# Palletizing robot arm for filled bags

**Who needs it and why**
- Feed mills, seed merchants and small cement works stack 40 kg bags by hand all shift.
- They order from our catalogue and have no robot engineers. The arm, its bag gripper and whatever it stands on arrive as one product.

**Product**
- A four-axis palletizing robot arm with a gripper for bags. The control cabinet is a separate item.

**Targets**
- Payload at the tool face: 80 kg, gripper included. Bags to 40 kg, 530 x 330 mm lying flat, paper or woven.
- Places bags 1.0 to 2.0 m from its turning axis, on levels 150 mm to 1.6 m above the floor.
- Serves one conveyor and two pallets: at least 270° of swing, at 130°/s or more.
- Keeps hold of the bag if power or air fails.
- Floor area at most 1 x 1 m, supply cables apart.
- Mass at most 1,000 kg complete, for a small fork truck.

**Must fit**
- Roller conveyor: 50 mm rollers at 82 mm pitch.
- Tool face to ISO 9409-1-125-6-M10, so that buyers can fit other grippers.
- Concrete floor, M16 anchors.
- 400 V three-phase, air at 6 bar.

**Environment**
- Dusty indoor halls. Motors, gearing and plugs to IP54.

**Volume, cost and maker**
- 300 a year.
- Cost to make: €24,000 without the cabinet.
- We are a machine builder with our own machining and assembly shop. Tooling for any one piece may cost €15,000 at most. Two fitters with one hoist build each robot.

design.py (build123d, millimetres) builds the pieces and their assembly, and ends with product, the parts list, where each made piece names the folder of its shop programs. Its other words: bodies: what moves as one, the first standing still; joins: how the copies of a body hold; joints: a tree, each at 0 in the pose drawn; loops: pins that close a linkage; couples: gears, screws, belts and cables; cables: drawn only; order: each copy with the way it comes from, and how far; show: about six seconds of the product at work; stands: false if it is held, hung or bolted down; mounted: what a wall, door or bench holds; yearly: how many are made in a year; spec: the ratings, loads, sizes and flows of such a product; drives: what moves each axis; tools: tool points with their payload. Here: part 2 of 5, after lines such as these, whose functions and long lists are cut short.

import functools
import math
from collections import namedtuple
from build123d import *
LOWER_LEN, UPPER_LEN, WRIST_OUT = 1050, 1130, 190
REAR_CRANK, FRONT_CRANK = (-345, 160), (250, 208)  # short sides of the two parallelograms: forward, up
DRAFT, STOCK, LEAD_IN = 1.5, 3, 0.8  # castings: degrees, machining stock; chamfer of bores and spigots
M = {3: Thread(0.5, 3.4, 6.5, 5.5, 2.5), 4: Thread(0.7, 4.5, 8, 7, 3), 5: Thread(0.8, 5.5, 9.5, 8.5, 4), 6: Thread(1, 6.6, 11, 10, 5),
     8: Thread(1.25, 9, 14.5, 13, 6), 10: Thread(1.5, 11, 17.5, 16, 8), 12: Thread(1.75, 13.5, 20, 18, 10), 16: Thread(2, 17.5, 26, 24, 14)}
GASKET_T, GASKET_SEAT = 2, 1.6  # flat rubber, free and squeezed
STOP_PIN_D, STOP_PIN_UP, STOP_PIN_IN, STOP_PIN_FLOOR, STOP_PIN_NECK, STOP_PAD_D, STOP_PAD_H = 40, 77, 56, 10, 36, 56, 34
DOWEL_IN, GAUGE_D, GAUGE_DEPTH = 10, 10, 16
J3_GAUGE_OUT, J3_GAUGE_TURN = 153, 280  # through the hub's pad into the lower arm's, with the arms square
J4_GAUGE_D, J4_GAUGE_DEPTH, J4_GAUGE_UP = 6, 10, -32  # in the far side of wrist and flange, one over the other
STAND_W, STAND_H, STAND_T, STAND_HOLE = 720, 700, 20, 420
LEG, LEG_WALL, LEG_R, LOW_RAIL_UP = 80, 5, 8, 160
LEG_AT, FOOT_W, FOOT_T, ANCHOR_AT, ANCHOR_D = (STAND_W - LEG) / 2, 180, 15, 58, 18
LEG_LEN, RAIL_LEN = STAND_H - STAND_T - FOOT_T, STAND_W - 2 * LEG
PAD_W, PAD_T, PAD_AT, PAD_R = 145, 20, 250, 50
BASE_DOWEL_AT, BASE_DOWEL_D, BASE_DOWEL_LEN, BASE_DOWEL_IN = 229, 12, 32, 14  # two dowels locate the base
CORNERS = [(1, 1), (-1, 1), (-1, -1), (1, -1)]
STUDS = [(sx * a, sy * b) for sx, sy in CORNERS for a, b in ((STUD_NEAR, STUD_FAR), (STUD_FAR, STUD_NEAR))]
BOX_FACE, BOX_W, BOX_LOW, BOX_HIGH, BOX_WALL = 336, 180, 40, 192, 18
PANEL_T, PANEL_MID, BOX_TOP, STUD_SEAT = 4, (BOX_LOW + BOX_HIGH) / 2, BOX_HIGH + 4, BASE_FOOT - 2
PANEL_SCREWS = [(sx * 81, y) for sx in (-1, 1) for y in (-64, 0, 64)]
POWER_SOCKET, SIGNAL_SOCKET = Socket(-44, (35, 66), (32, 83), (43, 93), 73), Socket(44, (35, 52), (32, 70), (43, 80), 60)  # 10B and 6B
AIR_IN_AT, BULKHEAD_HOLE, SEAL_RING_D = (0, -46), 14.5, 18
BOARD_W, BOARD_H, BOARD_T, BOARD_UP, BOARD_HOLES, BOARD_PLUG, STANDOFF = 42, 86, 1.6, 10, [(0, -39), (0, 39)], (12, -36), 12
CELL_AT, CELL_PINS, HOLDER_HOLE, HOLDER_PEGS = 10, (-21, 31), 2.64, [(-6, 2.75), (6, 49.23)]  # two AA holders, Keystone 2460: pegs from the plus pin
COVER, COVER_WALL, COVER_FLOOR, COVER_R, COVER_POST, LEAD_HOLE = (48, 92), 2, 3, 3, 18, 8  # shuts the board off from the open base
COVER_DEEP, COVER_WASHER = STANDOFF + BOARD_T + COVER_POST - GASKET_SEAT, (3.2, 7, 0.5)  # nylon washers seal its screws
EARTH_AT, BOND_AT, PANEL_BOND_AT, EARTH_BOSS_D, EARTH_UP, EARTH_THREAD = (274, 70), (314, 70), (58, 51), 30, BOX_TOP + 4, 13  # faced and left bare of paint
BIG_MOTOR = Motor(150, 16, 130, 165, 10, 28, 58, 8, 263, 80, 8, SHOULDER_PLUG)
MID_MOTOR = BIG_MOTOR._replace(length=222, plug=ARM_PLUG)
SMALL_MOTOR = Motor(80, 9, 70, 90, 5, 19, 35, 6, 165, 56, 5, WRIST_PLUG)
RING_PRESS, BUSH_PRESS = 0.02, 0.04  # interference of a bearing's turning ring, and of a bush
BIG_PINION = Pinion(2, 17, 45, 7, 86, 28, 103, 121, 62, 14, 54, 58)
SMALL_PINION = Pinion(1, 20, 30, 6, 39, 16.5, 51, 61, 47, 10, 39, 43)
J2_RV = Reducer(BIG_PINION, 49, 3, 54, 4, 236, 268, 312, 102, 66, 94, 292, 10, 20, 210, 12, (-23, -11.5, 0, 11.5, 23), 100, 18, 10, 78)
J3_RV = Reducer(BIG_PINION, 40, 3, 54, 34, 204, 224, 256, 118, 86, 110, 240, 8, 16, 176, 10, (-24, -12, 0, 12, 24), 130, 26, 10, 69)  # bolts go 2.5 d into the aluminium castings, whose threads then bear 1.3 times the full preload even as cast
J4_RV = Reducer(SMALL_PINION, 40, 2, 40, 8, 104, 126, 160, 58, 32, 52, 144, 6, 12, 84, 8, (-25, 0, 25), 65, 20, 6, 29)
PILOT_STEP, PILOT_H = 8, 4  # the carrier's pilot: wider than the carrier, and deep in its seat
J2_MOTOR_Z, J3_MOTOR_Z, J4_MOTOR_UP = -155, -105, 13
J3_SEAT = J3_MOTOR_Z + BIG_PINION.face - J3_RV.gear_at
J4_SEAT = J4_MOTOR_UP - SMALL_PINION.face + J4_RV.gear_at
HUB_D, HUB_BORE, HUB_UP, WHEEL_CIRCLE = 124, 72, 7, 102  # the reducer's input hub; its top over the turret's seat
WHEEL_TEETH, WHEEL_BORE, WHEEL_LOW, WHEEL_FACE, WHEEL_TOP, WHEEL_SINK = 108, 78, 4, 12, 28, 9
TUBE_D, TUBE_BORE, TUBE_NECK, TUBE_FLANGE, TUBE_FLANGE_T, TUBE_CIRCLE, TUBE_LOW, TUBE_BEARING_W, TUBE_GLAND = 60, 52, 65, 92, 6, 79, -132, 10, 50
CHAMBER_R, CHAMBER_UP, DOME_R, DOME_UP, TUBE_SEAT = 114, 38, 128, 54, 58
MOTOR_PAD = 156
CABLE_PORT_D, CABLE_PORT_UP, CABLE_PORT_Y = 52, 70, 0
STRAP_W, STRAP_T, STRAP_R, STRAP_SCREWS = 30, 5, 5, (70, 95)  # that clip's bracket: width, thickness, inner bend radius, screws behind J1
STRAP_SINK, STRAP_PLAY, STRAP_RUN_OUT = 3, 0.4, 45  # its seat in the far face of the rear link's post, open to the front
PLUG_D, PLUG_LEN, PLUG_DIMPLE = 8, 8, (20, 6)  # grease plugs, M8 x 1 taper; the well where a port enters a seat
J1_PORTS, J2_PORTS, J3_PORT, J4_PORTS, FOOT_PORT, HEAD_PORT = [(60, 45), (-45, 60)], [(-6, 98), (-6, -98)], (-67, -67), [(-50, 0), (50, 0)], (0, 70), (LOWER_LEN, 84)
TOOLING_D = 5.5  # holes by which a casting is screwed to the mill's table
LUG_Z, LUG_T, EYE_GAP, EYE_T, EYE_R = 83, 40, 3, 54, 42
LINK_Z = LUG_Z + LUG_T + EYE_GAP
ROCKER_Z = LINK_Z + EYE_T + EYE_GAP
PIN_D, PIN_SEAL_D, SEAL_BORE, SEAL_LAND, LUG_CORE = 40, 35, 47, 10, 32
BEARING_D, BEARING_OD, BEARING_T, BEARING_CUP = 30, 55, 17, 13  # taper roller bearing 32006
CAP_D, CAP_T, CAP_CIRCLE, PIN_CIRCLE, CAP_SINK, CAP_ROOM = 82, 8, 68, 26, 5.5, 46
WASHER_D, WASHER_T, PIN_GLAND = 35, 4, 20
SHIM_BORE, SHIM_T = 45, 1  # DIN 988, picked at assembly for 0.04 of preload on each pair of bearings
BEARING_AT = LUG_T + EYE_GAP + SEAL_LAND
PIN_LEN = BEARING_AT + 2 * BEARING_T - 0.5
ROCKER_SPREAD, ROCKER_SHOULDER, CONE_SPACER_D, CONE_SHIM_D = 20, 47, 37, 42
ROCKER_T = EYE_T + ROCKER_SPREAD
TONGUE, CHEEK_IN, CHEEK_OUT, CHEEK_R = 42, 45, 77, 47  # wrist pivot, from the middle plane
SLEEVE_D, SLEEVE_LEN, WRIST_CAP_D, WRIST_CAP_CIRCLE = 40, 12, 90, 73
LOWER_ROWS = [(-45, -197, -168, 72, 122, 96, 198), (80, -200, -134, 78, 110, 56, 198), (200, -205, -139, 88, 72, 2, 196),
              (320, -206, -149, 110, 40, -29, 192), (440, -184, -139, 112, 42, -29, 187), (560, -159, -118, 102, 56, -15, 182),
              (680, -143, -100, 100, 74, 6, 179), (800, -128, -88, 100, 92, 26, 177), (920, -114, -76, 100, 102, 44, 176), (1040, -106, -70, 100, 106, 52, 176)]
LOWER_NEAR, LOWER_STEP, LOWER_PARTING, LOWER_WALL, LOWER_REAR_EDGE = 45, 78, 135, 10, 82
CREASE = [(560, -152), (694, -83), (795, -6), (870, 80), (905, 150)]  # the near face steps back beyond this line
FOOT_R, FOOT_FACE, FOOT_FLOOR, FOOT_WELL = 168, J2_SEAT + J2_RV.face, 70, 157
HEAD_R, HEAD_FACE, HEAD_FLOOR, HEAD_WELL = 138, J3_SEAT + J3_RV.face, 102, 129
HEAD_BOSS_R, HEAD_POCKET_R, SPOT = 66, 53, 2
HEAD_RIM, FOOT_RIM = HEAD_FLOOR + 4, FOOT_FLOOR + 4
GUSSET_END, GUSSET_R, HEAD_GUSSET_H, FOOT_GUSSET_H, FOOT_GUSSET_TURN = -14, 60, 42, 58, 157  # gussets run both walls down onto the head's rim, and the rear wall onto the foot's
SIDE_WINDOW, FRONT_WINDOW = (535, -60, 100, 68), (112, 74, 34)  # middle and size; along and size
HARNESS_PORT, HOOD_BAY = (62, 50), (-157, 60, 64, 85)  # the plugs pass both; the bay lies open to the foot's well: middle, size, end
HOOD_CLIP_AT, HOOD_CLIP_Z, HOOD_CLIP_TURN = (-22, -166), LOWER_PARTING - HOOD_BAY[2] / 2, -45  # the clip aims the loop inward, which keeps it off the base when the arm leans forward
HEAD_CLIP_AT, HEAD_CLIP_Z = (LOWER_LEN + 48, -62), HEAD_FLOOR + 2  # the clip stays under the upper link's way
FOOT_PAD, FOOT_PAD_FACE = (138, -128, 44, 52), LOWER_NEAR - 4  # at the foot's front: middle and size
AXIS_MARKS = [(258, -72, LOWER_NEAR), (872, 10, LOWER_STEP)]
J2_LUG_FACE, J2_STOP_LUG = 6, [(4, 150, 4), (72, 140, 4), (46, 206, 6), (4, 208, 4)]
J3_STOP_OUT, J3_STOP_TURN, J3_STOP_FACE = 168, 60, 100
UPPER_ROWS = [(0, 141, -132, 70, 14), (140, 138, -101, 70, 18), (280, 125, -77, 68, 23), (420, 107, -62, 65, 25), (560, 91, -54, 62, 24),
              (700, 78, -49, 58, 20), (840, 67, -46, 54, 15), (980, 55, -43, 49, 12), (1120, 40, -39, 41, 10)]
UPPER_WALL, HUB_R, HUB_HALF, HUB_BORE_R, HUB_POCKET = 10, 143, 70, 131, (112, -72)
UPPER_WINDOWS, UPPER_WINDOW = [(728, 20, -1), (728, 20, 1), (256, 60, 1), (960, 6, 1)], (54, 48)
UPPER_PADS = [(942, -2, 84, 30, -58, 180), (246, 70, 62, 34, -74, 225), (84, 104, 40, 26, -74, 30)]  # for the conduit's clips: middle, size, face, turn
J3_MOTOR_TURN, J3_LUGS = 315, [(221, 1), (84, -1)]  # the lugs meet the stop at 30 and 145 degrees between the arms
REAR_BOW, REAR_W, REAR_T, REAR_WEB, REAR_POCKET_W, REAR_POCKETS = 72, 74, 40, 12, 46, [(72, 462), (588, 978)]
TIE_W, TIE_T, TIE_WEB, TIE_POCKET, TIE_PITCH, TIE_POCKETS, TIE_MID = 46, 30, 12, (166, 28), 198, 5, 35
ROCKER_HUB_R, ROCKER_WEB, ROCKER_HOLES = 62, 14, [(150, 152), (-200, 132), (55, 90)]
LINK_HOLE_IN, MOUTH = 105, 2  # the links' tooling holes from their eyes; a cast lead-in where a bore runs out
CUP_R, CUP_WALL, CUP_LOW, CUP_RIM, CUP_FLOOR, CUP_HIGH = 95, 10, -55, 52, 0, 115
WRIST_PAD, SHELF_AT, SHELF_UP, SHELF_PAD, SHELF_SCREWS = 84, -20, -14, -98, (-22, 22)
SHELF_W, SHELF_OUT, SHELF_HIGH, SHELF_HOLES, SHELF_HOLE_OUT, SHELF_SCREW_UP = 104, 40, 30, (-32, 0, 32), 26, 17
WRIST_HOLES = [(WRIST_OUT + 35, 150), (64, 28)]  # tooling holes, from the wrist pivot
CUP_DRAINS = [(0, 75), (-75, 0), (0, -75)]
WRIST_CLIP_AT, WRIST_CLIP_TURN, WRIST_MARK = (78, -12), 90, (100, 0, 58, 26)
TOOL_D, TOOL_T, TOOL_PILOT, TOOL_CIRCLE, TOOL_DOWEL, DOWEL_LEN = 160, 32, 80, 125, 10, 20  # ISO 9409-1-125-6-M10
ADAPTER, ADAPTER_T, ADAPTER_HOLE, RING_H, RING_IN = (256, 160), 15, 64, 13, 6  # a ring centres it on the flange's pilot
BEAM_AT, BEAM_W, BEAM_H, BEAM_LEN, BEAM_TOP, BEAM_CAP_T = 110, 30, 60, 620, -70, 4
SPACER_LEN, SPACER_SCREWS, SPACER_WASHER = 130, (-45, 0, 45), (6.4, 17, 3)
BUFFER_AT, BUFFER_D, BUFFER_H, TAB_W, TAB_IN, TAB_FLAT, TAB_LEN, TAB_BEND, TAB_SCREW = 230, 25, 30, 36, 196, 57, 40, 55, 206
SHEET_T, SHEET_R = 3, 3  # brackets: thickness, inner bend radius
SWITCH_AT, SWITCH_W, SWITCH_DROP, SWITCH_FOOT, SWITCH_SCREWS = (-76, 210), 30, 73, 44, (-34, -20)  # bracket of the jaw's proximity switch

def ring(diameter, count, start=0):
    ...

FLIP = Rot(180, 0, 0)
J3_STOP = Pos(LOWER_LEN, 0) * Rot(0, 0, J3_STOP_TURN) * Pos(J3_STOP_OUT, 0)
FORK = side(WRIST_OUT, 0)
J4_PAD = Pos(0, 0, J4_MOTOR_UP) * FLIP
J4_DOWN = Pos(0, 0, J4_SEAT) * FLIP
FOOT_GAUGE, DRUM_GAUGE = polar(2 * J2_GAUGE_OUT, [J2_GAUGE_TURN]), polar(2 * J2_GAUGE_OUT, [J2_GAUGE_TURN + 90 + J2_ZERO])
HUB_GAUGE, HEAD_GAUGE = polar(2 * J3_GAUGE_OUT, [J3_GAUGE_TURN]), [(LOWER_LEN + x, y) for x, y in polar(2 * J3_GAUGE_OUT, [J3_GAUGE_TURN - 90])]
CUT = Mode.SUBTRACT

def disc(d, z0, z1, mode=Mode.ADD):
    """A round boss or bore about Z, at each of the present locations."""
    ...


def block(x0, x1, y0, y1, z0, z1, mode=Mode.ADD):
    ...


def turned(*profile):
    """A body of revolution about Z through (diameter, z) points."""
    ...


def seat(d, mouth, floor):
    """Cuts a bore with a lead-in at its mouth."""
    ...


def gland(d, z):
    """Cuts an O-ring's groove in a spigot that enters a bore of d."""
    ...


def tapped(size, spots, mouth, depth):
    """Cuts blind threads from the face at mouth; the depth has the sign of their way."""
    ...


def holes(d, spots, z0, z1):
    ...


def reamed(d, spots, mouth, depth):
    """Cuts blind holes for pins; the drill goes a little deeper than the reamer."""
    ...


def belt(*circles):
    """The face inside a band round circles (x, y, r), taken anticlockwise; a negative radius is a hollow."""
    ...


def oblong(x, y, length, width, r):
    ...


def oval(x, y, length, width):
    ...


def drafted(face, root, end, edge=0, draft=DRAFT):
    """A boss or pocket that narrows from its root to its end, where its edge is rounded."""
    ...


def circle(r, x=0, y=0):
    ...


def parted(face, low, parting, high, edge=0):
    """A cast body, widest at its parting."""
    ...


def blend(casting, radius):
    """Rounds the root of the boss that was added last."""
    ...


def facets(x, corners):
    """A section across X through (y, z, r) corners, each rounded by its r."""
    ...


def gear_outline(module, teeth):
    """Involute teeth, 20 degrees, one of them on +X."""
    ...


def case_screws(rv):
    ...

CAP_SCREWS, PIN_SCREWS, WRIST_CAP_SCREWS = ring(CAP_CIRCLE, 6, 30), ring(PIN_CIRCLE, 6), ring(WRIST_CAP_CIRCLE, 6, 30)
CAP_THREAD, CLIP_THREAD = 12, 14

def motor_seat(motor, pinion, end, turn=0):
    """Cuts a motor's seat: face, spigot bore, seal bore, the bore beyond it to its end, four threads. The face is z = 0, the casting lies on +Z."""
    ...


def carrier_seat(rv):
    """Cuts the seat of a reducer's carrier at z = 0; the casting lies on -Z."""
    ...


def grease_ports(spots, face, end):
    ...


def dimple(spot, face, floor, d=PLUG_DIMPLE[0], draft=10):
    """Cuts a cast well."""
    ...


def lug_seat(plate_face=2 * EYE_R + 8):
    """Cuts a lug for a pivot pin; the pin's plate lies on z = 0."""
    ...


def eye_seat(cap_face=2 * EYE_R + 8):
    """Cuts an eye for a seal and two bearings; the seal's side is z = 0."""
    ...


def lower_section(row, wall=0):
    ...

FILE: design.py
def lower_step(grow=0):
    """What is left off the near side beyond the crease."""
    def outline(z, back):
        line = Edge.make_spline([Vector(x - 0.7 * back, y + 0.7 * back, z) for x, y in CREASE])
        corners = [line @ 1, Vector(LOWER_LEN + 200, 260, z), Vector(LOWER_LEN + 200, -260, z), Vector(CREASE[0][0], -260, z), line @ 0]
        return Wire([line, *(Edge.make_line(a, b) for a, b in zip(corners, corners[1:]))])
    return Solid.make_loft([outline(LOWER_STEP + grow, 0.5 * grow), outline(LOWER_NEAR - 8 + grow, 44 + 0.5 * grow)], True)


def rim_gussets(radius, rim, height):
    """A rim, raised toward -X by a hollow ramp on each side; the well leaves a wall of it."""
    raised = drafted(circle(radius), rim, rim + height).split(Plane.YZ.offset(GUSSET_END), Keep.BOTTOM)
    return raised - Solid.extrude(Plane.XZ.offset(radius) * circle(GUSSET_R, GUSSET_END, rim + GUSSET_R - 0.5), (0, 2 * radius, 0))


@functools.cache
def lower_skin():
    with BuildPart() as skin:
        add(Solid.make_loft([lower_section(row) for row in LOWER_ROWS]))
        add(lower_step(), mode=CUT)
        foot = drafted(circle(FOOT_R), FOOT_RIM, FOOT_FACE - STOCK)
        add(foot.chamfer(STOCK + LEAD_IN, None, foot.edges().group_by(Axis.Z)[0]))  # facing leaves this edge broken, where no tool passes the marked lug
        blend(skin, 3)
        add(drafted(circle(HEAD_R, LOWER_LEN), HEAD_RIM, HEAD_FACE - STOCK))
        add(Pos(LOWER_LEN, 0) * rim_gussets(HEAD_R, HEAD_RIM, HEAD_GUSSET_H))
        add(Rot(0, 0, FOOT_GUSSET_TURN) * rim_gussets(FOOT_R, FOOT_RIM, FOOT_GUSSET_H).split(Plane.XZ, Keep.TOP))
        add(drafted(belt(*J2_STOP_LUG), LOWER_REAR_EDGE + 10, FOOT_FACE, 1.5, 0.5))
        add(drafted(circle(FOOT_WELL + 4), 206, FOOT_FLOOR), mode=CUT)
        add(drafted(belt((*HOOD_CLIP_AT, 12), (HOOD_CLIP_AT[0], 10 - FOOT_WELL, 12)), 206, LOWER_PARTING), mode=CUT)  # the driver's way to the clip
        add(drafted(circle(HEAD_WELL + 2, LOWER_LEN), 184, HEAD_FLOOR), mode=CUT)
        add(drafted(circle(HEAD_BOSS_R, LOWER_LEN), HEAD_FLOOR - 1, ROCKER_Z - EYE_GAP, 5))
        add(drafted(circle(11, *HEAD_CLIP_AT), HEAD_FLOOR - 1, HEAD_CLIP_Z))
        add(drafted(circle(HEAD_POCKET_R + 2, LOWER_LEN), HEAD_FACE - STOCK - 1, ROCKER_Z - EYE_GAP - LUG_T - STOCK), mode=CUT)
        add(drafted(circle(J2_RV.body / 2 - 14), FOOT_FACE - STOCK - 1, FOOT_FACE + 16, 4), mode=CUT)
        add(drafted(circle(J3_RV.body / 2 - 12, LOWER_LEN), HEAD_FACE - STOCK - 1, HEAD_FACE + 15, 4), mode=CUT)
        add(drafted(circle(11, *HEAD_CLIP_AT), HEAD_FACE + 16, HEAD_FACE + 10))
        add(drafted(belt((178, -40, 6), (208, -34, 6), (200, 30, 6), (168, 104, 6), (140, 96, 6), (172, 28, -6)), LOWER_REAR_EDGE + 10, J2_LUG_FACE, 4))  # lug that carries the zero mark
        add(drafted(belt(*oblong(*FOOT_PAD, 8)), LOWER_REAR_EDGE, FOOT_PAD_FACE, 3))
        add(drafted(belt((878, -112, 5), (925, -96, 5), (925, -14, 5), (884, -18, 5)), LOWER_STEP + 14, HEAD_FACE - 1, 2))  # pad for the zero gauge
        add(J3_STOP * drafted(belt((-38, -32, 4), (0, 0, 22), (-38, 32, 4)), HEAD_FLOOR, HEAD_FACE - STOCK + 1))
        for x, y, z in AXIS_MARKS:
            add(drafted(belt((x, y - 28, 19), (x, y + 28, 19)), z + 2, z - 2.5, draft=20))
    return skin.part


@functools.cache
def lower_room():
    with BuildPart() as room:
        add(Solid.make_loft([lower_section(row, LOWER_WALL) for row in LOWER_ROWS]))
        add(lower_step(LOWER_WALL), mode=CUT)
        disc(2 * (FOOT_WELL + LOWER_WALL + 3), 0, 220, CUT)
        block(-100, 30, -300, 300, 0, 220, CUT)
        with Locations((LOWER_LEN, 0)):
            disc(2 * (HEAD_WELL + LOWER_WALL + 2), 0, 220, CUT)
        add(lower_ports())
    return room.part


def lower_ports(out=0):
    """The windows that carry the core, drawn out by its prints."""
    x, y, long, wide = SIDE_WINDOW
    along = lambda face, x0, x1: Solid.extrude(Plane.YZ.offset(x0) * face, (x1 - x0, 0, 0))
    port = belt(*oblong(-20, LOWER_PARTING, *HARNESS_PORT, 16))
    return [drafted(belt(*oblong(x, y, long, wide, 18)), LOWER_NEAR + 2 * LOWER_WALL, LOWER_NEAR - 1 - out),
            Solid.extrude(Plane.XZ.offset(180) * belt(*oblong(FRONT_WINDOW[0], LOWER_PARTING - 16, *FRONT_WINDOW[1:], 8)), (0, -26 - out, 0)),
            along(port, FOOT_WELL - 12 - out, FOOT_WELL + 30), along(port, LOWER_LEN - HEAD_WELL - 30, LOWER_LEN - HEAD_WELL + 14 + out),
            along(belt(*oblong(HOOD_BAY[0], LOWER_PARTING, *HOOD_BAY[1:3], 6)), LOWER_ROWS[0][0] - 1 - out, HOOD_BAY[3])]


def make_lower_arm():
    with BuildPart() as arm:
        add(lower_skin())
        add(lower_room(), mode=CUT)
        disc(2 * FOOT_R + 2, 0, FOOT_FACE, CUT)
        seat(J2_RV.body, FOOT_FACE, FOOT_FACE + 9)
        holes(M[J2_RV.screw].clear, case_screws(J2_RV), FOOT_FACE, FOOT_FLOOR)
        holes(M[J2_RV.screw].sink, case_screws(J2_RV), FOOT_FLOOR - SPOT, FOOT_FLOOR + 1)
        with Locations((LOWER_LEN, 0)):
            disc(2 * HEAD_R + 2, HEAD_FACE - STOCK - 1, HEAD_FACE, CUT)
            seat(J3_RV.body, HEAD_FACE, HEAD_FACE + 9)
            holes(M[J3_RV.screw].clear, case_screws(J3_RV), HEAD_FACE, HEAD_FLOOR)
            holes(M[J3_RV.screw].sink, case_screws(J3_RV), HEAD_FLOOR - SPOT, HEAD_FLOOR + 1)
            with Locations((0, 0, ROCKER_Z - EYE_GAP - LUG_T)):
                lug_seat(CAP_D + 4)
        grease_ports([FOOT_PORT], FOOT_FLOOR, FOOT_FACE)
        grease_ports([HEAD_PORT], HEAD_FLOOR, HEAD_FACE)
        holes(TOOLING_D, [SIDE_WINDOW[:2]], LOWER_PARTING, 2 * LOWER_PARTING)
        with Locations(J3_STOP):
            disc(J3_STOP_FACE, HEAD_FACE - STOCK - 1, HEAD_FACE, CUT)
            disc(16, HEAD_FACE, HEAD_FLOOR, CUT)
        for spot, face in ((HEAD_CLIP_AT, HEAD_CLIP_Z), (HOOD_CLIP_AT, HOOD_CLIP_Z)):
            tapped(6, [spot], face, -CLIP_THREAD)
        holes(GAUGE_D, FOOT_GAUGE, FOOT_FACE, LOWER_REAR_EDGE + 10)
        holes(GAUGE_D, HEAD_GAUGE, HEAD_FACE - 1, LOWER_STEP + LOWER_WALL + 2)
    return arm.part


def upper_section(row, wall=0):
    x, top, low, half, bevel = row
    top, low, half, bevel = top - wall, low + wall, half - wall, bevel - wall / 3
    fall, r = half * math.tan(math.radians(DRAFT + 0.5)), 6
    near = [(top - bevel * 0.6 - fall, -half, r), (top - fall, bevel * 0.5 - half, r)]
    under = [(low + fall, half - bevel * 0.5, r), (low + bevel + fall, half, r)]
    other = lambda corners: [(y, -z, radius) for y, z, radius in reversed(corners)]
    return facets(x, [*near, (top, 0, 0), *other(near), *under[::-1], (low, 0, 0), *other(under)[::-1]])


@functools.cache
def upper_skin():
    with BuildPart() as skin:
        add(Solid.make_loft([upper_section(row) for row in UPPER_ROWS]))
        add(drafted(circle(HUB_R), 0, HUB_HALF + 1, 4))
        blend(skin, 12)
        add(turned((0, 0), (2 * HUB_R, 0), (2 * HUB_R - 3, -HUB_HALF + 22), (2 * HUB_R - 22, -HUB_HALF + 3), (2 * HUB_R - 60, -HUB_HALF - 3), (0, -HUB_HALF - 3)))
        add(parted(circle(TONGUE + 1, UPPER_LEN), -TONGUE - STOCK, 0, TONGUE + STOCK))
        add(Rot(0, 0, J3_MOTOR_TURN) * drafted(belt(*oblong(0, 0, MOTOR_PAD + 4, MOTOR_PAD + 4, 16)), -HUB_HALF + 10, J3_MOTOR_Z - STOCK, draft=3))
        blend(skin, 6)
        for x, y, long, wide, face, _ in UPPER_PADS:
            add(drafted(belt(*oblong(x, y, long, wide, 6)), face + 30, face, 2, 3))
        for turn, way in J3_LUGS:
            lug = [(HUB_R - 4, -6 * way, 5), (HUB_R + 32, -6 * way, 5), (HUB_R + 32, 8 * way, 5), (HUB_R - 4, 30 * way, 5)]
            add(Rot(0, 0, turn) * drafted(belt(*lug[::way]), 0, HUB_HALF - 2))
        add(Rot(0, 0, J3_GAUGE_TURN) * drafted(belt(*oblong(HUB_R + 6, 0, 32, 44, 5)), 0, HUB_HALF - 2))  # pad for the zero gauge
        add(drafted(circle(HUB_BORE_R + 2), HUB_HALF + 2, J3_SEAT + PILOT_H + STOCK, draft=1), mode=CUT)
        add(drafted(circle(J3_RV.carrier / 2 - 2), J3_SEAT + 10, J3_SEAT + STOCK), mode=CUT)
        add(drafted(circle(HUB_POCKET[0] / 2), J3_SEAT + 10, HUB_POCKET[1], 8, 3), mode=CUT)
        dimple(J3_PORT, J3_SEAT + PILOT_H + STOCK + 1, J3_SEAT - PLUG_DIMPLE[1], draft=DRAFT)
        disc(BIG_PINION.way, J3_MOTOR_Z - STOCK, 0, CUT)
    return skin.part


def upper_ports(out=0):
    return [drafted(belt(*oblong(x, y, *UPPER_WINDOW, 9)), way * 20, way * (HUB_HALF + 2 + out)) for x, y, way in UPPER_WINDOWS]


@functools.cache
def upper_room():
    with BuildPart() as room:
        add(Solid.make_loft([upper_section(row, UPPER_WALL) for row in UPPER_ROWS]))
        disc(2 * HUB_R + 2, -100, 100, CUT)
        block(UPPER_LEN - 50, UPPER_LEN + 50, -100, 100, -100, 100, CUT)
        add(upper_ports())
    return room.part


def make_upper_arm():
    with BuildPart() as arm:
        add(upper_skin())
        add(upper_room(), mode=CUT)
        with Locations((0, 0, J3_MOTOR_Z)):
            motor_seat(MID_MOTOR, BIG_PINION, HUB_POCKET[1] - J3_MOTOR_Z, J3_MOTOR_TURN)
        with Locations((0, 0, J3_SEAT)):
            carrier_seat(J3_RV)
        with Locations((UPPER_LEN, 0)):
            disc(2 * CHEEK_R + 14, TONGUE, TONGUE + 10, CUT)
            disc(2 * CHEEK_R + 14, -TONGUE - 10, -TONGUE, CUT)
            seat(BEARING_D, -TONGUE, TONGUE)
        grease_ports([J3_PORT], -HUB_HALF - 3, J3_SEAT)
        holes(GAUGE_D, HUB_GAUGE, 0, HUB_HALF)
        for x, y, _, _, face, _ in UPPER_PADS:
            tapped(6, [(x, y)], face, CLIP_THREAD)
            if x > HUB_R:
                holes(6 - M[6].pitch, [(x, y)], face, 0)
    return arm.part


def bow_at(x):
    """The rear link's middle line."""
    radius = (LOWER_LEN ** 2 / 4 + REAR_BOW ** 2) / (2 * REAR_BOW)
    return x, REAR_BOW - radius + math.sqrt(radius ** 2 - (x - LOWER_LEN / 2) ** 2)


def bow_slot(x0, x1, width):
    with BuildSketch() as slot:
        SlotArc(Edge.make_three_point_arc(bow_at(x0), bow_at((x0 + x1) / 2), bow_at(x1)), width)
    face = slot.face()
    return face if face.normal_at().Z > 0 else -face


@functools.cache
def rear_link_skin():
    mid = EYE_T / 2
    with BuildPart() as skin:
        add(parted(bow_slot(0, LOWER_LEN, REAR_W), mid - REAR_T / 2, mid, mid + REAR_T / 2, 4))
        for x, way in ((0, 1), (LOWER_LEN, -1)):
            add(parted(belt((x, 0, EYE_R), (*bow_at(x + way * 110), REAR_W / 2 - 3)), mid - REAR_T / 2 + 0.5, mid, mid + REAR_T / 2 - 0.5, 4))
        for x, low, high in ((0, 0, EYE_T + STOCK), (LOWER_LEN, -STOCK, EYE_T)):
            add(parted(circle(EYE_R + 1, x), low, mid, high, 2))
            blend(skin, 3)
        dimple((0, 0), -1, MOUTH, SEAL_BORE + 5)
        dimple((LOWER_LEN, 0), EYE_T + 1, EYE_T - MOUTH, SEAL_BORE + 5)
        for x0, x1 in REAR_POCKETS:
            for way in (-1, 1):
                add(drafted(bow_slot(x0 + REAR_POCKET_W / 2, x1 - REAR_POCKET_W / 2, REAR_POCKET_W), mid + way * (REAR_T / 2 + 0.5), mid + way * REAR_WEB / 2, 5, 8), mode=CUT)
    return skin.part


REAR_HOLES, TIE_HOLES = [bow_at(LINK_HOLE_IN), bow_at(LOWER_LEN - LINK_HOLE_IN)], [(LINK_HOLE_IN, 0), (UPPER_LEN - LINK_HOLE_IN, 0)]


def make_rear_link():
    with BuildPart() as link:
        add(rear_link_skin())
        holes(TOOLING_D, REAR_HOLES, 0, EYE_T)
        eye_seat()
        with Locations(Pos(LOWER_LEN, 0, EYE_T) * FLIP):
            eye_seat()
    return link.part


@functools.cache
def upper_link_skin():
    with BuildPart() as skin:
        with BuildSketch() as outline:
            add(belt((0, 0, EYE_R), (130, 0, TIE_W / 2 - 2)))
            add(belt((UPPER_LEN, 0, EYE_R), (UPPER_LEN - 130, 0, TIE_W / 2 - 2)))
            with Locations((UPPER_LEN / 2, 0)):
                Rectangle(UPPER_LEN, TIE_W)
            fillet([v for v in outline.vertices() if abs(abs(v.Y) - TIE_W / 2) < 0.01], 200)
        add(parted(outline.face(), TIE_MID - TIE_T / 2, TIE_MID, TIE_MID + TIE_T / 2, 3))
        for x, low, high in ((0, -STOCK, EYE_T), (UPPER_LEN, 0, EYE_T + STOCK)):
            add(parted(circle(EYE_R + 1.5, x), low, TIE_MID, high, 2))
            blend(skin, 3)
        dimple((0, 0), EYE_T + 1, EYE_T - MOUTH, SEAL_BORE + 5)
        dimple((UPPER_LEN, 0), -1, MOUTH, SEAL_BORE + 5)
        for k in range(TIE_POCKETS):
            x = UPPER_LEN / 2 + (k - (TIE_POCKETS - 1) / 2) * TIE_PITCH
            for way in (-1, 1):
                add(drafted(belt(*oblong(x, 0, *TIE_POCKET, 12)), TIE_MID + way * (TIE_T / 2 + 0.5), TIE_MID + way * TIE_WEB / 2, 4, 8), mode=CUT)
    return skin.part


def make_upper_link():
    with BuildPart() as link:
        add(upper_link_skin())
        holes(TOOLING_D, TIE_HOLES, 0, EYE_T)
        with Locations(Pos(0, 0, EYE_T) * FLIP):
            eye_seat()
        with Locations((UPPER_LEN, 0)):
            eye_seat()
    return link.part


@functools.cache
def rocker_skin():
    mid = LUG_T / 2
    with BuildPart() as skin:
        outline = belt((0, 0, ROCKER_HUB_R), (*FRONT_CRANK, EYE_R), (-60, 578, -400), (*REAR_CRANK, EYE_R))
        add(parted(outline, 0, mid, LUG_T - 1, 4))
        add(drafted(circle(EYE_R + 6), LUG_T - 2, ROCKER_T + STOCK))
        for x, y in (FRONT_CRANK, REAR_CRANK):
            add(drafted(circle(EYE_R - 0.5, x, y), mid + 6, LUG_T + STOCK))
            dimple((x, y), -1, MOUTH, PIN_D + 5)
        dimple((0, 0), -1, MOUTH, BEARING_OD + 5)
        for pocket in (((52, 60, 14), (196, 176, 10), (24, 142, 14)), ((-50, 44, 14), (-22, 138, 14), (-262, 146, 10))):
            add(drafted(belt(*pocket), -0.5, mid - ROCKER_WEB / 2, 5, 8), mode=CUT)
            add(drafted(belt(*pocket), LUG_T - 0.5, mid + ROCKER_WEB / 2, 5, 8), mode=CUT)
    return skin.part


def make_rocker():
    with BuildPart() as rocker:
        add(rocker_skin())
        holes(TOOLING_D, ROCKER_HOLES, 0, LUG_T)
        disc(2 * EYE_R + 20, ROCKER_T, ROCKER_T + STOCK + 1, CUT)
        disc(ROCKER_SHOULDER, 0, ROCKER_T, CUT)
        disc(BEARING_OD, 0, SEAL_LAND + BEARING_T, CUT)
        seat(BEARING_OD, ROCKER_T, SEAL_LAND + BEARING_T + ROCKER_SPREAD)
        tapped(5, CAP_SCREWS, ROCKER_T, -CAP_THREAD)
        with Locations(*[Pos(x, y, LUG_T) * FLIP for x, y in (FRONT_CRANK, REAR_CRANK)]):
            lug_seat()
    return rocker.part


SHELF_THREADS, SHELF_THREAD = [(WRIST_OUT - SHELF_AT + x, SHELF_UP + SHELF_SCREW_UP) for x in SHELF_SCREWS], 9
WRIST_CLIP = (WRIST_OUT - WRIST_CLIP_AT[0], WRIST_CLIP_AT[1])
WRIST_GAUGE = [(WRIST_OUT, J4_GAUGE_UP)]

@functools.cache
def wrist_skin():
    with BuildPart() as skin:
        add(turned((0, CUP_LOW), (2 * CUP_R - 30, CUP_LOW), (2 * CUP_R, CUP_LOW + 18), (2 * CUP_R, CUP_HIGH), (0, CUP_HIGH)))
        sweep_up = belt((-160, CUP_RIM + 10, 10), (-20, CUP_RIM + 120, 120), (-160, 300, 10))  # the wall climbs to the post
        add(Solid.extrude(Plane((0, 0, 0), (-0.55, 0.83, 0), (0.83, 0.55, 0)).offset(-200) * sweep_up, (332, 220, 0)), mode=CUT)
        plan = belt((0, 0, CUP_R - 1), (140, -CHEEK_OUT - 58, -60), (260, 12 - CHEEK_OUT, 10), (260, CHEEK_OUT - 12, 10), (140, CHEEK_OUT + 58, -60))
        neck = FORK * parted(belt((0, 0, CHEEK_R - 1), (WRIST_OUT - 30, 8, CHEEK_R - 4)), -CUP_R, 0, CUP_R)
        add(neck & Solid.extrude(Pos(0, 0, -60) * plan, (0, 0, 130)))
        with Locations(FORK):
            add(parted(circle(CHEEK_R + 0.5), -CHEEK_OUT - STOCK, 0, CHEEK_OUT + STOCK))
            x, y = FRONT_CRANK
            add(drafted(belt((x, y, EYE_R + 1.5), (WRIST_OUT - 22, 90, 18), (WRIST_OUT - 22, 0, 18), (WRIST_OUT + 22, 0, 18), (WRIST_OUT + 82, 128, -30)), LUG_Z + 3, LUG_Z + LUG_T, 4))
            add(drafted(circle(EYE_R, x, y), LUG_Z + 4, LUG_Z - STOCK))
            add(drafted(belt(*oblong(WRIST_OUT - SHELF_AT, SHELF_UP + SHELF_SCREW_UP, 70, 24, 6)), -60, SHELF_PAD, 2))
            blend(skin, 4)
            add(drafted(circle(13, *WRIST_CLIP), -60, SHELF_PAD + 6, 2))
            blend(skin, 4)
            holes(LUG_CORE, [FRONT_CRANK], LUG_Z - STOCK, LINK_Z)
            dimple(FRONT_CRANK, LUG_Z + LUG_T + 1, LUG_Z + LUG_T - MOUTH, PIN_D + 5)
            disc(BEARING_OD - 2 * STOCK, -CHEEK_OUT - STOCK, CHEEK_OUT + STOCK, CUT)
        add(Solid.extrude(Plane.XZ.offset(CHEEK_OUT - 10) * oval(*WRIST_MARK), (0, -30, 0)) & Solid.extrude(Pos(0, -2, -60) * plan, (0, 0, 130)))
    return skin.part


@functools.cache
def wrist_rooms():
    with BuildPart() as cup:
        disc(2 * (CUP_R - CUP_WALL), CUP_FLOOR, CUP_HIGH + 1)
        add(drafted(belt(*oblong(0, 0, WRIST_PAD, WRIST_PAD, 8)), CUP_FLOOR - 1, J4_MOTOR_UP + STOCK), mode=CUT)
        disc(SMALL_PINION.way, CUP_LOW, CUP_RIM)
    fork = Solid.extrude(Pos(0, 0, -60) * belt(*oblong(WRIST_OUT, 0, 160, 2 * CHEEK_IN, 10)), (0, 0, 120))
    under = turned((0, CUP_LOW - 1), (J4_RV.body + 10, CUP_LOW - 1), (J4_RV.body + 8, J4_SEAT - PILOT_H - STOCK), (J4_RV.carrier, J4_SEAT - PILOT_H - STOCK), (J4_RV.carrier, J4_SEAT - STOCK), (0, J4_SEAT - STOCK))
    return cup.part, fork, under


def make_wrist():
    with BuildPart() as wrist:
        add(wrist_skin())
        add(list(wrist_rooms()), mode=CUT)
        with Locations(J4_PAD):
            motor_seat(SMALL_MOTOR, SMALL_PINION, J4_MOTOR_UP - J4_SEAT)
        with Locations(J4_DOWN):
            carrier_seat(J4_RV)
        grease_ports(J4_PORTS, CUP_FLOOR, J4_SEAT)
        holes(TOOLING_D, CUP_DRAINS, CUP_LOW, CUP_FLOOR)
        with Locations(FORK, FORK * FLIP):
            disc(2 * CHEEK_R + 8, CHEEK_OUT, CHEEK_OUT + STOCK + 1, CUT)
            seat(BEARING_OD, CHEEK_OUT, 0)
            tapped(5, WRIST_CAP_SCREWS, CHEEK_OUT, -CAP_THREAD)
        with Locations(FORK * Pos(*FRONT_CRANK, LUG_Z)):
            lug_seat()
        with Locations(FORK):
            tapped(5, SHELF_THREADS, SHELF_PAD, SHELF_THREAD)
            tapped(6, [WRIST_CLIP], SHELF_PAD + 6, CLIP_THREAD)
            holes(TOOLING_D, WRIST_HOLES, -LINK_Z, LINK_Z)
            reamed(J4_GAUGE_D, WRIST_GAUGE, CUP_R, -J4_GAUGE_DEPTH)
    return wrist.part


# ================================================================ turned pieces
def stepped(*profile):
    """Revolves (diameter, z) points about Z."""
    with BuildSketch(Plane.XZ) as half:
        Polygon(*[(d / 2, z) for d, z in profile], align=None)
    revolve(half.sketch, Axis.Z)


def counterbored(size, spots, face, depth, end):
    holes(M[size].clear, spots, face, end)
    holes(M[size].sink, spots, face, face + math.copysign(depth, end - face))


END_THREAD, PLAY = 16, 0.02  # M8 in the ends of the pivot shafts; a spigot's play


def pin_outline(length):
    return [(PIN_D - PLAY - 1, 0), (PIN_D - PLAY, 0.5), (PIN_D - PLAY, LUG_T), (PIN_D - 2, LUG_T + 1), (PIN_SEAL_D, LUG_T + 1), (PIN_SEAL_D, BEARING_AT - 1),
            (PIN_SEAL_D - 1, BEARING_AT), (BEARING_D, BEARING_AT), (BEARING_D, length - 1), (BEARING_D - 2, length)]


def pivot_pin(length):
    with BuildPart() as pin:
        stepped((0, 0), *pin_outline(length), (0, length))
        gland(PIN_D, PIN_GLAND)
        tapped(5, PIN_SCREWS, 0, CAP_THREAD)
        tapped(8, [(0, 0)], length, -END_THREAD)
    return pin.part


def make_pivot_pin():
    return pivot_pin(PIN_LEN)


def make_rocker_pin():
    return pivot_pin(PIN_LEN + ROCKER_SPREAD)


STOP_PIN_OUTLINE = [(STOP_PIN_D - 2, -STOP_PIN_IN), (STOP_PIN_D - 2 * PLAY, 1 - STOP_PIN_IN), (STOP_PIN_D - 2 * PLAY, STOP_PIN_UP - STOP_PAD_H), (STOP_PIN_NECK, STOP_PIN_UP - STOP_PAD_H),
                    (STOP_PIN_NECK, STOP_PIN_UP - 1), (STOP_PIN_NECK - 2, STOP_PIN_UP)]


def make_stop_pin():
    with BuildPart() as pin:
        stepped((0, -STOP_PIN_IN), *STOP_PIN_OUTLINE, (0, STOP_PIN_UP))
        tapped(8, [(0, 0)], -STOP_PIN_IN, END_THREAD)
    return pin.part


PLATE_OUTLINE = [(CAP_D - 2, -CAP_T), (CAP_D, 1 - CAP_T), (CAP_D, 0)]


def make_pin_plate():
    with BuildPart() as plate:
        stepped((0, -CAP_T), *PLATE_OUTLINE, (0, 0))
        counterbored(5, CAP_SCREWS + PIN_SCREWS, -CAP_T, CAP_SINK, 0)
    return plate.part


def cap_outline(d, spigot):
    """A bearing cap lies on z = 0; its spigot sets the outer ring through a shim."""
    return [(BEARING_OD - 1.05, -spigot), (BEARING_OD - 0.05, 0.5 - spigot), (BEARING_OD - 0.05, 0), (d, 0), (d, CAP_T - 1), (d - 2, CAP_T)]


CAP_SPIGOT, WRIST_CAP_SPIGOT = EYE_T - SEAL_LAND - 2 * BEARING_T - SHIM_T, CHEEK_OUT - TONGUE - SLEEVE_LEN - BEARING_T - SHIM_T
CAP_ROOM_DEPTH, CAP_RING = 9, (37, 3, 1)


def make_bearing_cap():
    with BuildPart() as cap:
        stepped((0, CAP_ROOM_DEPTH - CAP_SPIGOT), (CAP_ROOM, CAP_ROOM_DEPTH - CAP_SPIGOT), (CAP_ROOM, -CAP_SPIGOT), *cap_outline(CAP_D, CAP_SPIGOT), (0, CAP_T))
        counterbored(5, CAP_SCREWS, CAP_T, CAP_SINK, 0)
        d, width, depth = CAP_RING
        with BuildSketch(Plane.XY.offset(CAP_T)):
            Circle((d + width) / 2)
            Circle((d - width) / 2, mode=CUT)
        extrude(amount=-depth, mode=CUT)
    return cap.part


def make_wrist_cap():
    with BuildPart() as cap:
        stepped((0, CAP_ROOM_DEPTH - WRIST_CAP_SPIGOT), (CAP_ROOM, CAP_ROOM_DEPTH - WRIST_CAP_SPIGOT), (CAP_ROOM, -WRIST_CAP_SPIGOT), *cap_outline(WRIST_CAP_D, WRIST_CAP_SPIGOT), (0, CAP_T))
        counterbored(5, WRIST_CAP_SCREWS, CAP_T, CAP_SINK, 0)
    return cap.part


def make_end_washer():
    with BuildPart() as washer:
        stepped((M[8].clear, 0), (WASHER_D, 0), (WASHER_D, WASHER_T - 0.5), (WASHER_D - 1, WASHER_T), (M[8].clear, WASHER_T))
    return washer.part


WRIST_SHAFT_HALF = TONGUE + SLEEVE_LEN + BEARING_T - 0.5


def make_wrist_shaft():
    with BuildPart() as shaft:
        disc(BEARING_D, -WRIST_SHAFT_HALF, WRIST_SHAFT_HALF)
        chamfer(shaft.edges().filter_by(GeomType.CIRCLE), 1)
        for way in (-1, 1):
            tapped(8, [(0, 0)], way * WRIST_SHAFT_HALF, -way * END_THREAD)
    return shaft.part


SLEEVE_BORE = BEARING_D + 0.1


def make_seal_sleeve():
    with BuildPart() as sleeve:
        stepped((SLEEVE_BORE, 0), (SLEEVE_D, 0), (SLEEVE_D, SLEEVE_LEN - 1), (SLEEVE_D - 2, SLEEVE_LEN), (SLEEVE_BORE, SLEEVE_LEN))
    return sleeve.part


CONE_SPACER_LEN = ROCKER_SPREAD - SHIM_T


def make_cone_spacer():
    with BuildPart() as spacer:
        stepped((SLEEVE_BORE, 0), (CONE_SPACER_D, 0), (CONE_SPACER_D, CONE_SPACER_LEN - 0.5), (CONE_SPACER_D - 1, CONE_SPACER_LEN), (SLEEVE_BORE, CONE_SPACER_LEN))
    return spacer.part


KEY_DEPTH, KEY_RELIEF = {8: 3.3, 6: 2.8}, 6  # DIN 6885; room for the broach's chips
SHANK_CHAMFER = 3.5  # leads the seal on and clears the hob


def key_relief(motor):
    return motor.shaft + 2 * KEY_DEPTH[motor.key] + 1


def input_gear(pinion, motor):
    """Keyed on the motor's shaft and drawn on by a screw through its teeth."""
    with BuildPart() as gear:
        stepped((0, pinion.start), (pinion.shank, pinion.start), (pinion.shank, pinion.neck_at - SHANK_CHAMFER), (pinion.shank - 2 * SHANK_CHAMFER, pinion.neck_at),
                (pinion.neck, pinion.neck_at), (pinion.neck, pinion.face), (0, pinion.face))
        extrude(Pos(0, 0, pinion.face) * gear_outline(pinion.module, pinion.teeth), pinion.end - pinion.face, dir=(0, 0, 1))
        seat(motor.shaft, pinion.start, motor.reach)
        disc(key_relief(motor), motor.reach - KEY_RELIEF, motor.reach, CUT)
        block(0, motor.shaft / 2 + KEY_DEPTH[motor.key], -motor.key / 2, motor.key / 2, pinion.start, motor.reach - 1, CUT)
        disc(M[motor.draw].clear, motor.reach, pinion.end, CUT)
    return gear.part


def make_input_gear():
    return input_gear(BIG_PINION, BIG_MOTOR)


def make_wrist_input_gear():
    return input_gear(SMALL_PINION, SMALL_MOTOR)


WHEEL_SCREWS, WHEEL_BOSS = ring(WHEEL_CIRCLE, 6), 142


def make_centre_gear():
    with BuildPart() as gear:
        disc(WHEEL_BOSS, WHEEL_LOW, WHEEL_FACE)
        extrude(Pos(0, 0, WHEEL_FACE) * gear_outline(BIG_PINION.module, WHEEL_TEETH), WHEEL_TOP - WHEEL_FACE, dir=(0, 0, 1))
        seat(HUB_D, WHEEL_LOW, HUB_UP)
        seat(WHEEL_BORE - RING_PRESS, WHEEL_TOP, HUB_UP)
        counterbored(8, WHEEL_SCREWS, WHEEL_TOP, WHEEL_SINK, WHEEL_LOW)
    return gear.part


TUBE_SCREWS, TUBE_TOP = ring(TUBE_CIRCLE, 4, 45), TUBE_SEAT + TUBE_FLANGE_T
TUBE_SHOULDER = HUB_UP + TUBE_BEARING_W + 0.5  # the bearing's inner ring slides on the tube, so that the tube draws out upward
TUBE_OUTLINE = [(TUBE_D - 2, TUBE_LOW), (TUBE_D - PLAY, TUBE_LOW + 3), (TUBE_D - PLAY, TUBE_SHOULDER), (TUBE_NECK - 1.05, TUBE_SHOULDER),
                (TUBE_NECK - 0.05, TUBE_SHOULDER + 0.5), (TUBE_NECK - 0.05, TUBE_SEAT), (TUBE_FLANGE, TUBE_SEAT), (TUBE_FLANGE, TUBE_TOP)]


def make_cable_tube():
    with BuildPart() as tube:
        stepped((TUBE_BORE, TUBE_LOW), *TUBE_OUTLINE, (TUBE_BORE + 6, TUBE_TOP), (TUBE_BORE, TUBE_TOP - 3))
        gland(TUBE_NECK, TUBE_GLAND)
        holes(M[5].clear, TUBE_SCREWS, TUBE_SEAT, TUBE_TOP)
    return tube.part


TOOL_SCREWS, TOOL_DOWELS = ring(TOOL_CIRCLE, 6), ring(TOOL_CIRCLE, 1, 30)
TOOL_RECESS, TOOL_PILOT_DEPTH, TOOL_THREAD, TOOL_SINK, DOWEL_DEPTH = 7, 8, 17, 7, 12
TOOL_RIM = Pos(0, 0, TOOL_T / 2) * Rot(-90, 0, 0)


def make_tool_flange():
    with BuildPart() as flange:
        stepped((0, 0), (TOOL_D - 2, 0), (TOOL_D, 1), (TOOL_D, TOOL_T - 1), (TOOL_D - 2, TOOL_T), (0, TOOL_T))
        seat(J4_RV.body, TOOL_T, TOOL_T - TOOL_RECESS)
        seat(TOOL_PILOT, 0, TOOL_PILOT_DEPTH)
        tapped(10, TOOL_SCREWS, 0, TOOL_THREAD)
        reamed(TOOL_DOWEL, TOOL_DOWELS, 0, DOWEL_DEPTH)
        with Locations(TOOL_RIM):
            add(turned((0, TOOL_D / 2), (J4_GAUGE_D, TOOL_D / 2), (J4_GAUGE_D, TOOL_D / 2 - J4_GAUGE_DEPTH), (0, TOOL_D / 2 - J4_GAUGE_DEPTH - 0.3 * J4_GAUGE_D)), mode=CUT)
        counterbored(J4_RV.screw, case_screws(J4_RV), 0, TOOL_SINK, TOOL_T)
    return flange.part


RING_FOOT = TOOL_PILOT + 0.08  # its lower end is pressed into the adapter
RING_OUTLINE = [(RING_FOOT - 2 * LEAD_IN, 0), (RING_FOOT, LEAD_IN), (RING_FOOT, RING_IN - 1), (TOOL_PILOT - PLAY, RING_IN - 0.5), (TOOL_PILOT - PLAY, RING_H - LEAD_IN), (TOOL_PILOT - 2 * LEAD_IN, RING_H)]


def make_centring_ring():
    with BuildPart() as part:
        stepped((ADAPTER_HOLE, 0), *RING_OUTLINE, (ADAPTER_HOLE, RING_H))
    return part.part


# ================================================================ stand
def square_tube(length):
    with BuildPart() as tube:
        with BuildSketch():
            RectangleRounded(LEG, LEG, LEG_R)
            RectangleRounded(LEG - 2 * LEG_WALL, LEG - 2 * LEG_WALL, LEG_R - LEG_WALL, mode=CUT)
        extrude(amount=length)
    return tube.part


def make_stand_leg():
    return square_tube(LEG_LEN)


def make_stand_rail():
    return square_tube(RAIL_LEN)


TOP_HOLES = [(sx * PAD_AT, sy * PAD_AT) for sx, sy in CORNERS]  # tooling holes, which the pads cover


def make_stand_top():
    with BuildPart() as top:
        with BuildSketch():
            RectangleRounded(STAND_W, STAND_W, LEG_R)
            Circle(STAND_HOLE / 2, mode=CUT)
        extrude(amount=STAND_T)
        holes(TOOLING_D, TOP_HOLES, 0, STAND_T)
    return top.part


PAD_STUDS = [(x - PAD_AT, y - PAD_AT) for x, y in STUDS[:2]]
PAD_DOWEL = [(BASE_DOWEL_AT - PAD_AT, BASE_DOWEL_AT - PAD_AT)]
ANCHORS = [(ANCHOR_AT, -ANCHOR_AT), (-ANCHOR_AT, ANCHOR_AT)]


def make_stand_pad():
    with BuildPart() as pad:
        with BuildSketch():
            RectangleRounded(PAD_W, PAD_W, PAD_R)
        extrude(amount=PAD_T)
        holes(16, PAD_STUDS, 0, PAD_T)
        holes(BASE_DOWEL_D, PAD_DOWEL, 0, PAD_T)
    return pad.part


def make_stand_foot():
    with BuildPart() as foot:
        with BuildSketch():
            RectangleRounded(FOOT_W, FOOT_W, PAD_R)
        extrude(amount=FOOT_T)
        holes(ANCHOR_D, ANCHORS, 0, FOOT_T)
    return foot.part


# ================================================================ sheet pieces and board
PANEL_H = BOX_HIGH - BOX_LOW
SOCKETS = [POWER_SOCKET, SIGNAL_SOCKET]


def socket_holes(socket):
    return [(sx * socket.screws[0] / 2, sy * socket.screws[1] / 2) for sx, sy in CORNERS]


SOCKET_THREADS = [(socket.at + u, v) for socket in SOCKETS for u, v in socket_holes(socket)]
STANDOFFS = [(x, y + BOARD_UP) for x, y in BOARD_HOLES]


def make_connector_panel():
    with BuildPart() as panel:
        with BuildSketch():
            RectangleRounded(BOX_W, PANEL_H, 8)
            for socket in SOCKETS:
                with Locations((socket.at, 0)):
                    RectangleRounded(*socket.cut, 3, mode=CUT)
        extrude(amount=PANEL_T)
        holes(M[5].clear, PANEL_SCREWS, 0, PANEL_T)
        holes(4, SOCKET_THREADS, 0, PANEL_T)
        holes(3, STANDOFFS, 0, PANEL_T)
        holes(5, [PANEL_BOND_AT], 0, PANEL_T)
        holes(BULKHEAD_HOLE, [AIR_IN_AT], 0, PANEL_T)
    return panel.part


GASKET_OPENING = (BOX_W - 2 * BOX_WALL, PANEL_H - 2 * BOX_WALL)


def make_panel_gasket():
    with BuildPart() as gasket:
        with BuildSketch():
            RectangleRounded(BOX_W, PANEL_H, 8)
            RectangleRounded(*GASKET_OPENING, 8, mode=CUT)
        extrude(amount=GASKET_T)
        holes(M[5].clear, PANEL_SCREWS, 0, GASKET_T)
    return gasket.part


GROMMET_T, GROMMET_GRIP, GROMMET_SLIT = 12, 2, 0.6  # larger than its cast opening; slit to each hole, so that plugs needn't pass
PORT_LANES = [(7, -16), (18, 0), (7, 16)]  # cable diameters, and their places across the opening


def make_port_grommet():
    with BuildPart() as part:
        with BuildSketch():
            Circle((CABLE_PORT_D + GROMMET_GRIP) / 2)
            for d, y in PORT_LANES:
                with Locations((0, y)):
                    Circle(d / 2, mode=CUT)
                    Rectangle(CABLE_PORT_D, GROMMET_SLIT, align=(Align.MIN, Align.CENTER), mode=CUT)
        extrude(amount=GROMMET_T)
    return part.part


def make_battery_board():
    with BuildPart() as board:
        with BuildSketch():
            Rectangle(BOARD_W, BOARD_H)
            with Locations(*BOARD_HOLES):
                Circle(1.6, mode=CUT)
            with Locations((-CELL_AT, CELL_PINS[0]), (CELL_AT, CELL_PINS[0])), Locations(*HOLDER_PEGS):
                Circle(HOLDER_HOLE / 2, mode=CUT)
        extrude(amount=BOARD_T)
    return board.part


def make_battery_cover():
    """Its rim lies on z = 0."""
    with BuildPart() as cover:
        with BuildSketch():
            RectangleRounded(*COVER, COVER_R)
        extrude(amount=COVER_DEEP + COVER_FLOOR)
        fillet(cover.edges().group_by(Axis.Z)[-1], COVER_R / 2)
        with BuildSketch():
            RectangleRounded(*(size - 2 * COVER_WALL for size in COVER), COVER_R - COVER_WALL)
        extrude(amount=COVER_DEEP, mode=CUT)
        holes(M[3].clear, BOARD_HOLES, COVER_DEEP, COVER_DEEP + COVER_FLOOR)
        holes(LEAD_HOLE, [BOARD_PLUG], COVER_DEEP, COVER_DEEP + COVER_FLOOR)
    return cover.part


def make_cover_gasket():
    with BuildPart() as gasket:
        with BuildSketch():
            RectangleRounded(*COVER, COVER_R)
            with Locations(*BOARD_HOLES):
                Circle(3.5, mode=CUT)
        extrude(amount=GASKET_T)
    return gasket.part


def bent_strip(width, flat, angle, leg, thickness=SHEET_T, radius=SHEET_R):
    """Sheet that lies on z = 0 from y = -flat to 0, and then bends up."""
    with BuildSketch(Plane.YZ.offset(-width / 2)) as profile:
        with BuildLine():
            lying = Line((-flat, thickness / 2), (0, thickness / 2))
            bend = JernArc(lying @ 1, lying % 1, radius + thickness / 2, angle)
            PolarLine(bend @ 1, leg, angle)
        trace(line_width=thickness)
    extrude(profile.sketch, width, dir=(1, 0, 0))


BEND_OUT = SHEET_R + SHEET_T


def make_wrist_shelf():
    with BuildPart() as shelf:
        bent_strip(SHELF_W, SHELF_OUT - BEND_OUT, 90, SHELF_HIGH - BEND_OUT)
        holes(BULKHEAD_HOLE, [(x, BEND_OUT - SHELF_HOLE_OUT) for x in SHELF_HOLES], 0, SHEET_T)
        with Locations(Location(Plane.XZ)):
            holes(M[5].clear, [(x, SHELF_SCREW_UP) for x in SHELF_SCREWS], -BEND_OUT, 0)
    return shelf.part


TAB_HOLES = [(0, y - TAB_IN - TAB_FLAT) for y in (TAB_SCREW, BUFFER_AT)]
TAB_R, TAB_EYE = 10, (8, 26)  # corners; a hole for a cable tie, and how far up the tab


def make_buffer_tab():
    with BuildPart() as tab:
        bent_strip(TAB_W, TAB_FLAT, TAB_BEND, TAB_LEN)
        fillet(tab.edges().filter_by(lambda e: abs(e.length - SHEET_T) < 0.01).group_by(Axis.Z)[-1], TAB_R)
        holes(M[6].clear, TAB_HOLES, 0, SHEET_T)
        with Locations(Pos(0, 0, BEND_OUT) * Rot(TAB_BEND, 0, 0) * Pos(0, 0, -BEND_OUT)):
            holes(TAB_EYE[0], [(0, TAB_EYE[1])], 0, SHEET_T)
    return tab.part


SWITCH_D, SWITCH_HOLE, SWITCH_LEG = 12, 12.5, SWITCH_DROP + 11


def make_switch_bracket():
    with BuildPart() as bracket:
        bent_strip(SWITCH_W, SWITCH_FOOT - BEND_OUT, 90, SWITCH_LEG - BEND_OUT)
        holes(M[5].clear, [(0, y + BEND_OUT) for y in SWITCH_SCREWS], 0, SHEET_T)
        with Locations(Location(Plane.XZ)):
            holes(SWITCH_HOLE, [(0, SWITCH_DROP)], -BEND_OUT, 0)
    return bracket.part


# The arm's six leads (12, 8, 8, 7, 6, 6) make a bundle of 24 in a braided sleeve. Corrugated conduit NW 29 (bore 29) takes it over the elbow, NW 23 the four for the wrist.
ELBOW_CONDUIT_D, CONDUIT_D, HARNESS_D, BRANCH_D, BUNDLE_D, CLIP_T = 34.5, 28.5, 26, 20, 40, 2


def clip_eye(d):
    """The middle of a P-clip's eye, beside its screw and above its seat."""
    return d / 2 + 11, d / 2 + CLIP_T


STRAP_OUT = STRAP_R + STRAP_T
STRAP_BEND_AT = clip_eye(BUNDLE_D)[1] + STRAP_OUT
STRAP_REACH = LUG_Z + LUG_T - STRAP_SINK + STRAP_T - clip_eye(BUNDLE_D)[0]
STRAP_HOLES = [(0, STRAP_BEND_AT - x) for x in STRAP_SCREWS]


def make_bundle_bracket():
    """Its foot lies in the seat on the rear link's post, and its leg carries a clip whose eye stands on J1's axis."""
    with BuildPart() as bracket:
        bent_strip(STRAP_W, -STRAP_HOLES[-1][1], 90, STRAP_REACH - STRAP_OUT, STRAP_T, STRAP_R)
        with Locations(STRAP_HOLES[-1]):
            disc(STRAP_W, 0, STRAP_T)
        holes(M[6].clear, STRAP_HOLES, 0, STRAP_T)
        with Locations(Location(Plane.XZ) * Pos(0, STRAP_REACH)):
            disc(STRAP_W, -STRAP_OUT, -STRAP_R)
            disc(6, -STRAP_OUT, -STRAP_R, CUT)
    return bracket.part


# ================================================================ gripper; the pieces of a jaw are drawn for the one on +Y
SPACER_HOLES = [(s * BEAM_AT, y) for s in (-1, 1) for y in SPACER_SCREWS]
DOWEL_FLOOR = ADAPTER_T - (DOWEL_LEN - DOWEL_DEPTH)  # blind, so that the dowel is captive


def make_adapter_plate():
    with BuildPart() as plate:
        with BuildSketch():
            RectangleRounded(*ADAPTER, 8)
            Circle(ADAPTER_HOLE / 2, mode=CUT)
        extrude(amount=ADAPTER_T)
        seat(TOOL_PILOT, ADAPTER_T, ADAPTER_T - RING_IN)
        holes(M[10].clear, TOOL_SCREWS, 0, ADAPTER_T)
        reamed(TOOL_DOWEL, TOOL_DOWELS, ADAPTER_T, DOWEL_FLOOR - ADAPTER_T)
        holes(M[6].clear, SPACER_HOLES, 0, ADAPTER_T)
    return plate.part
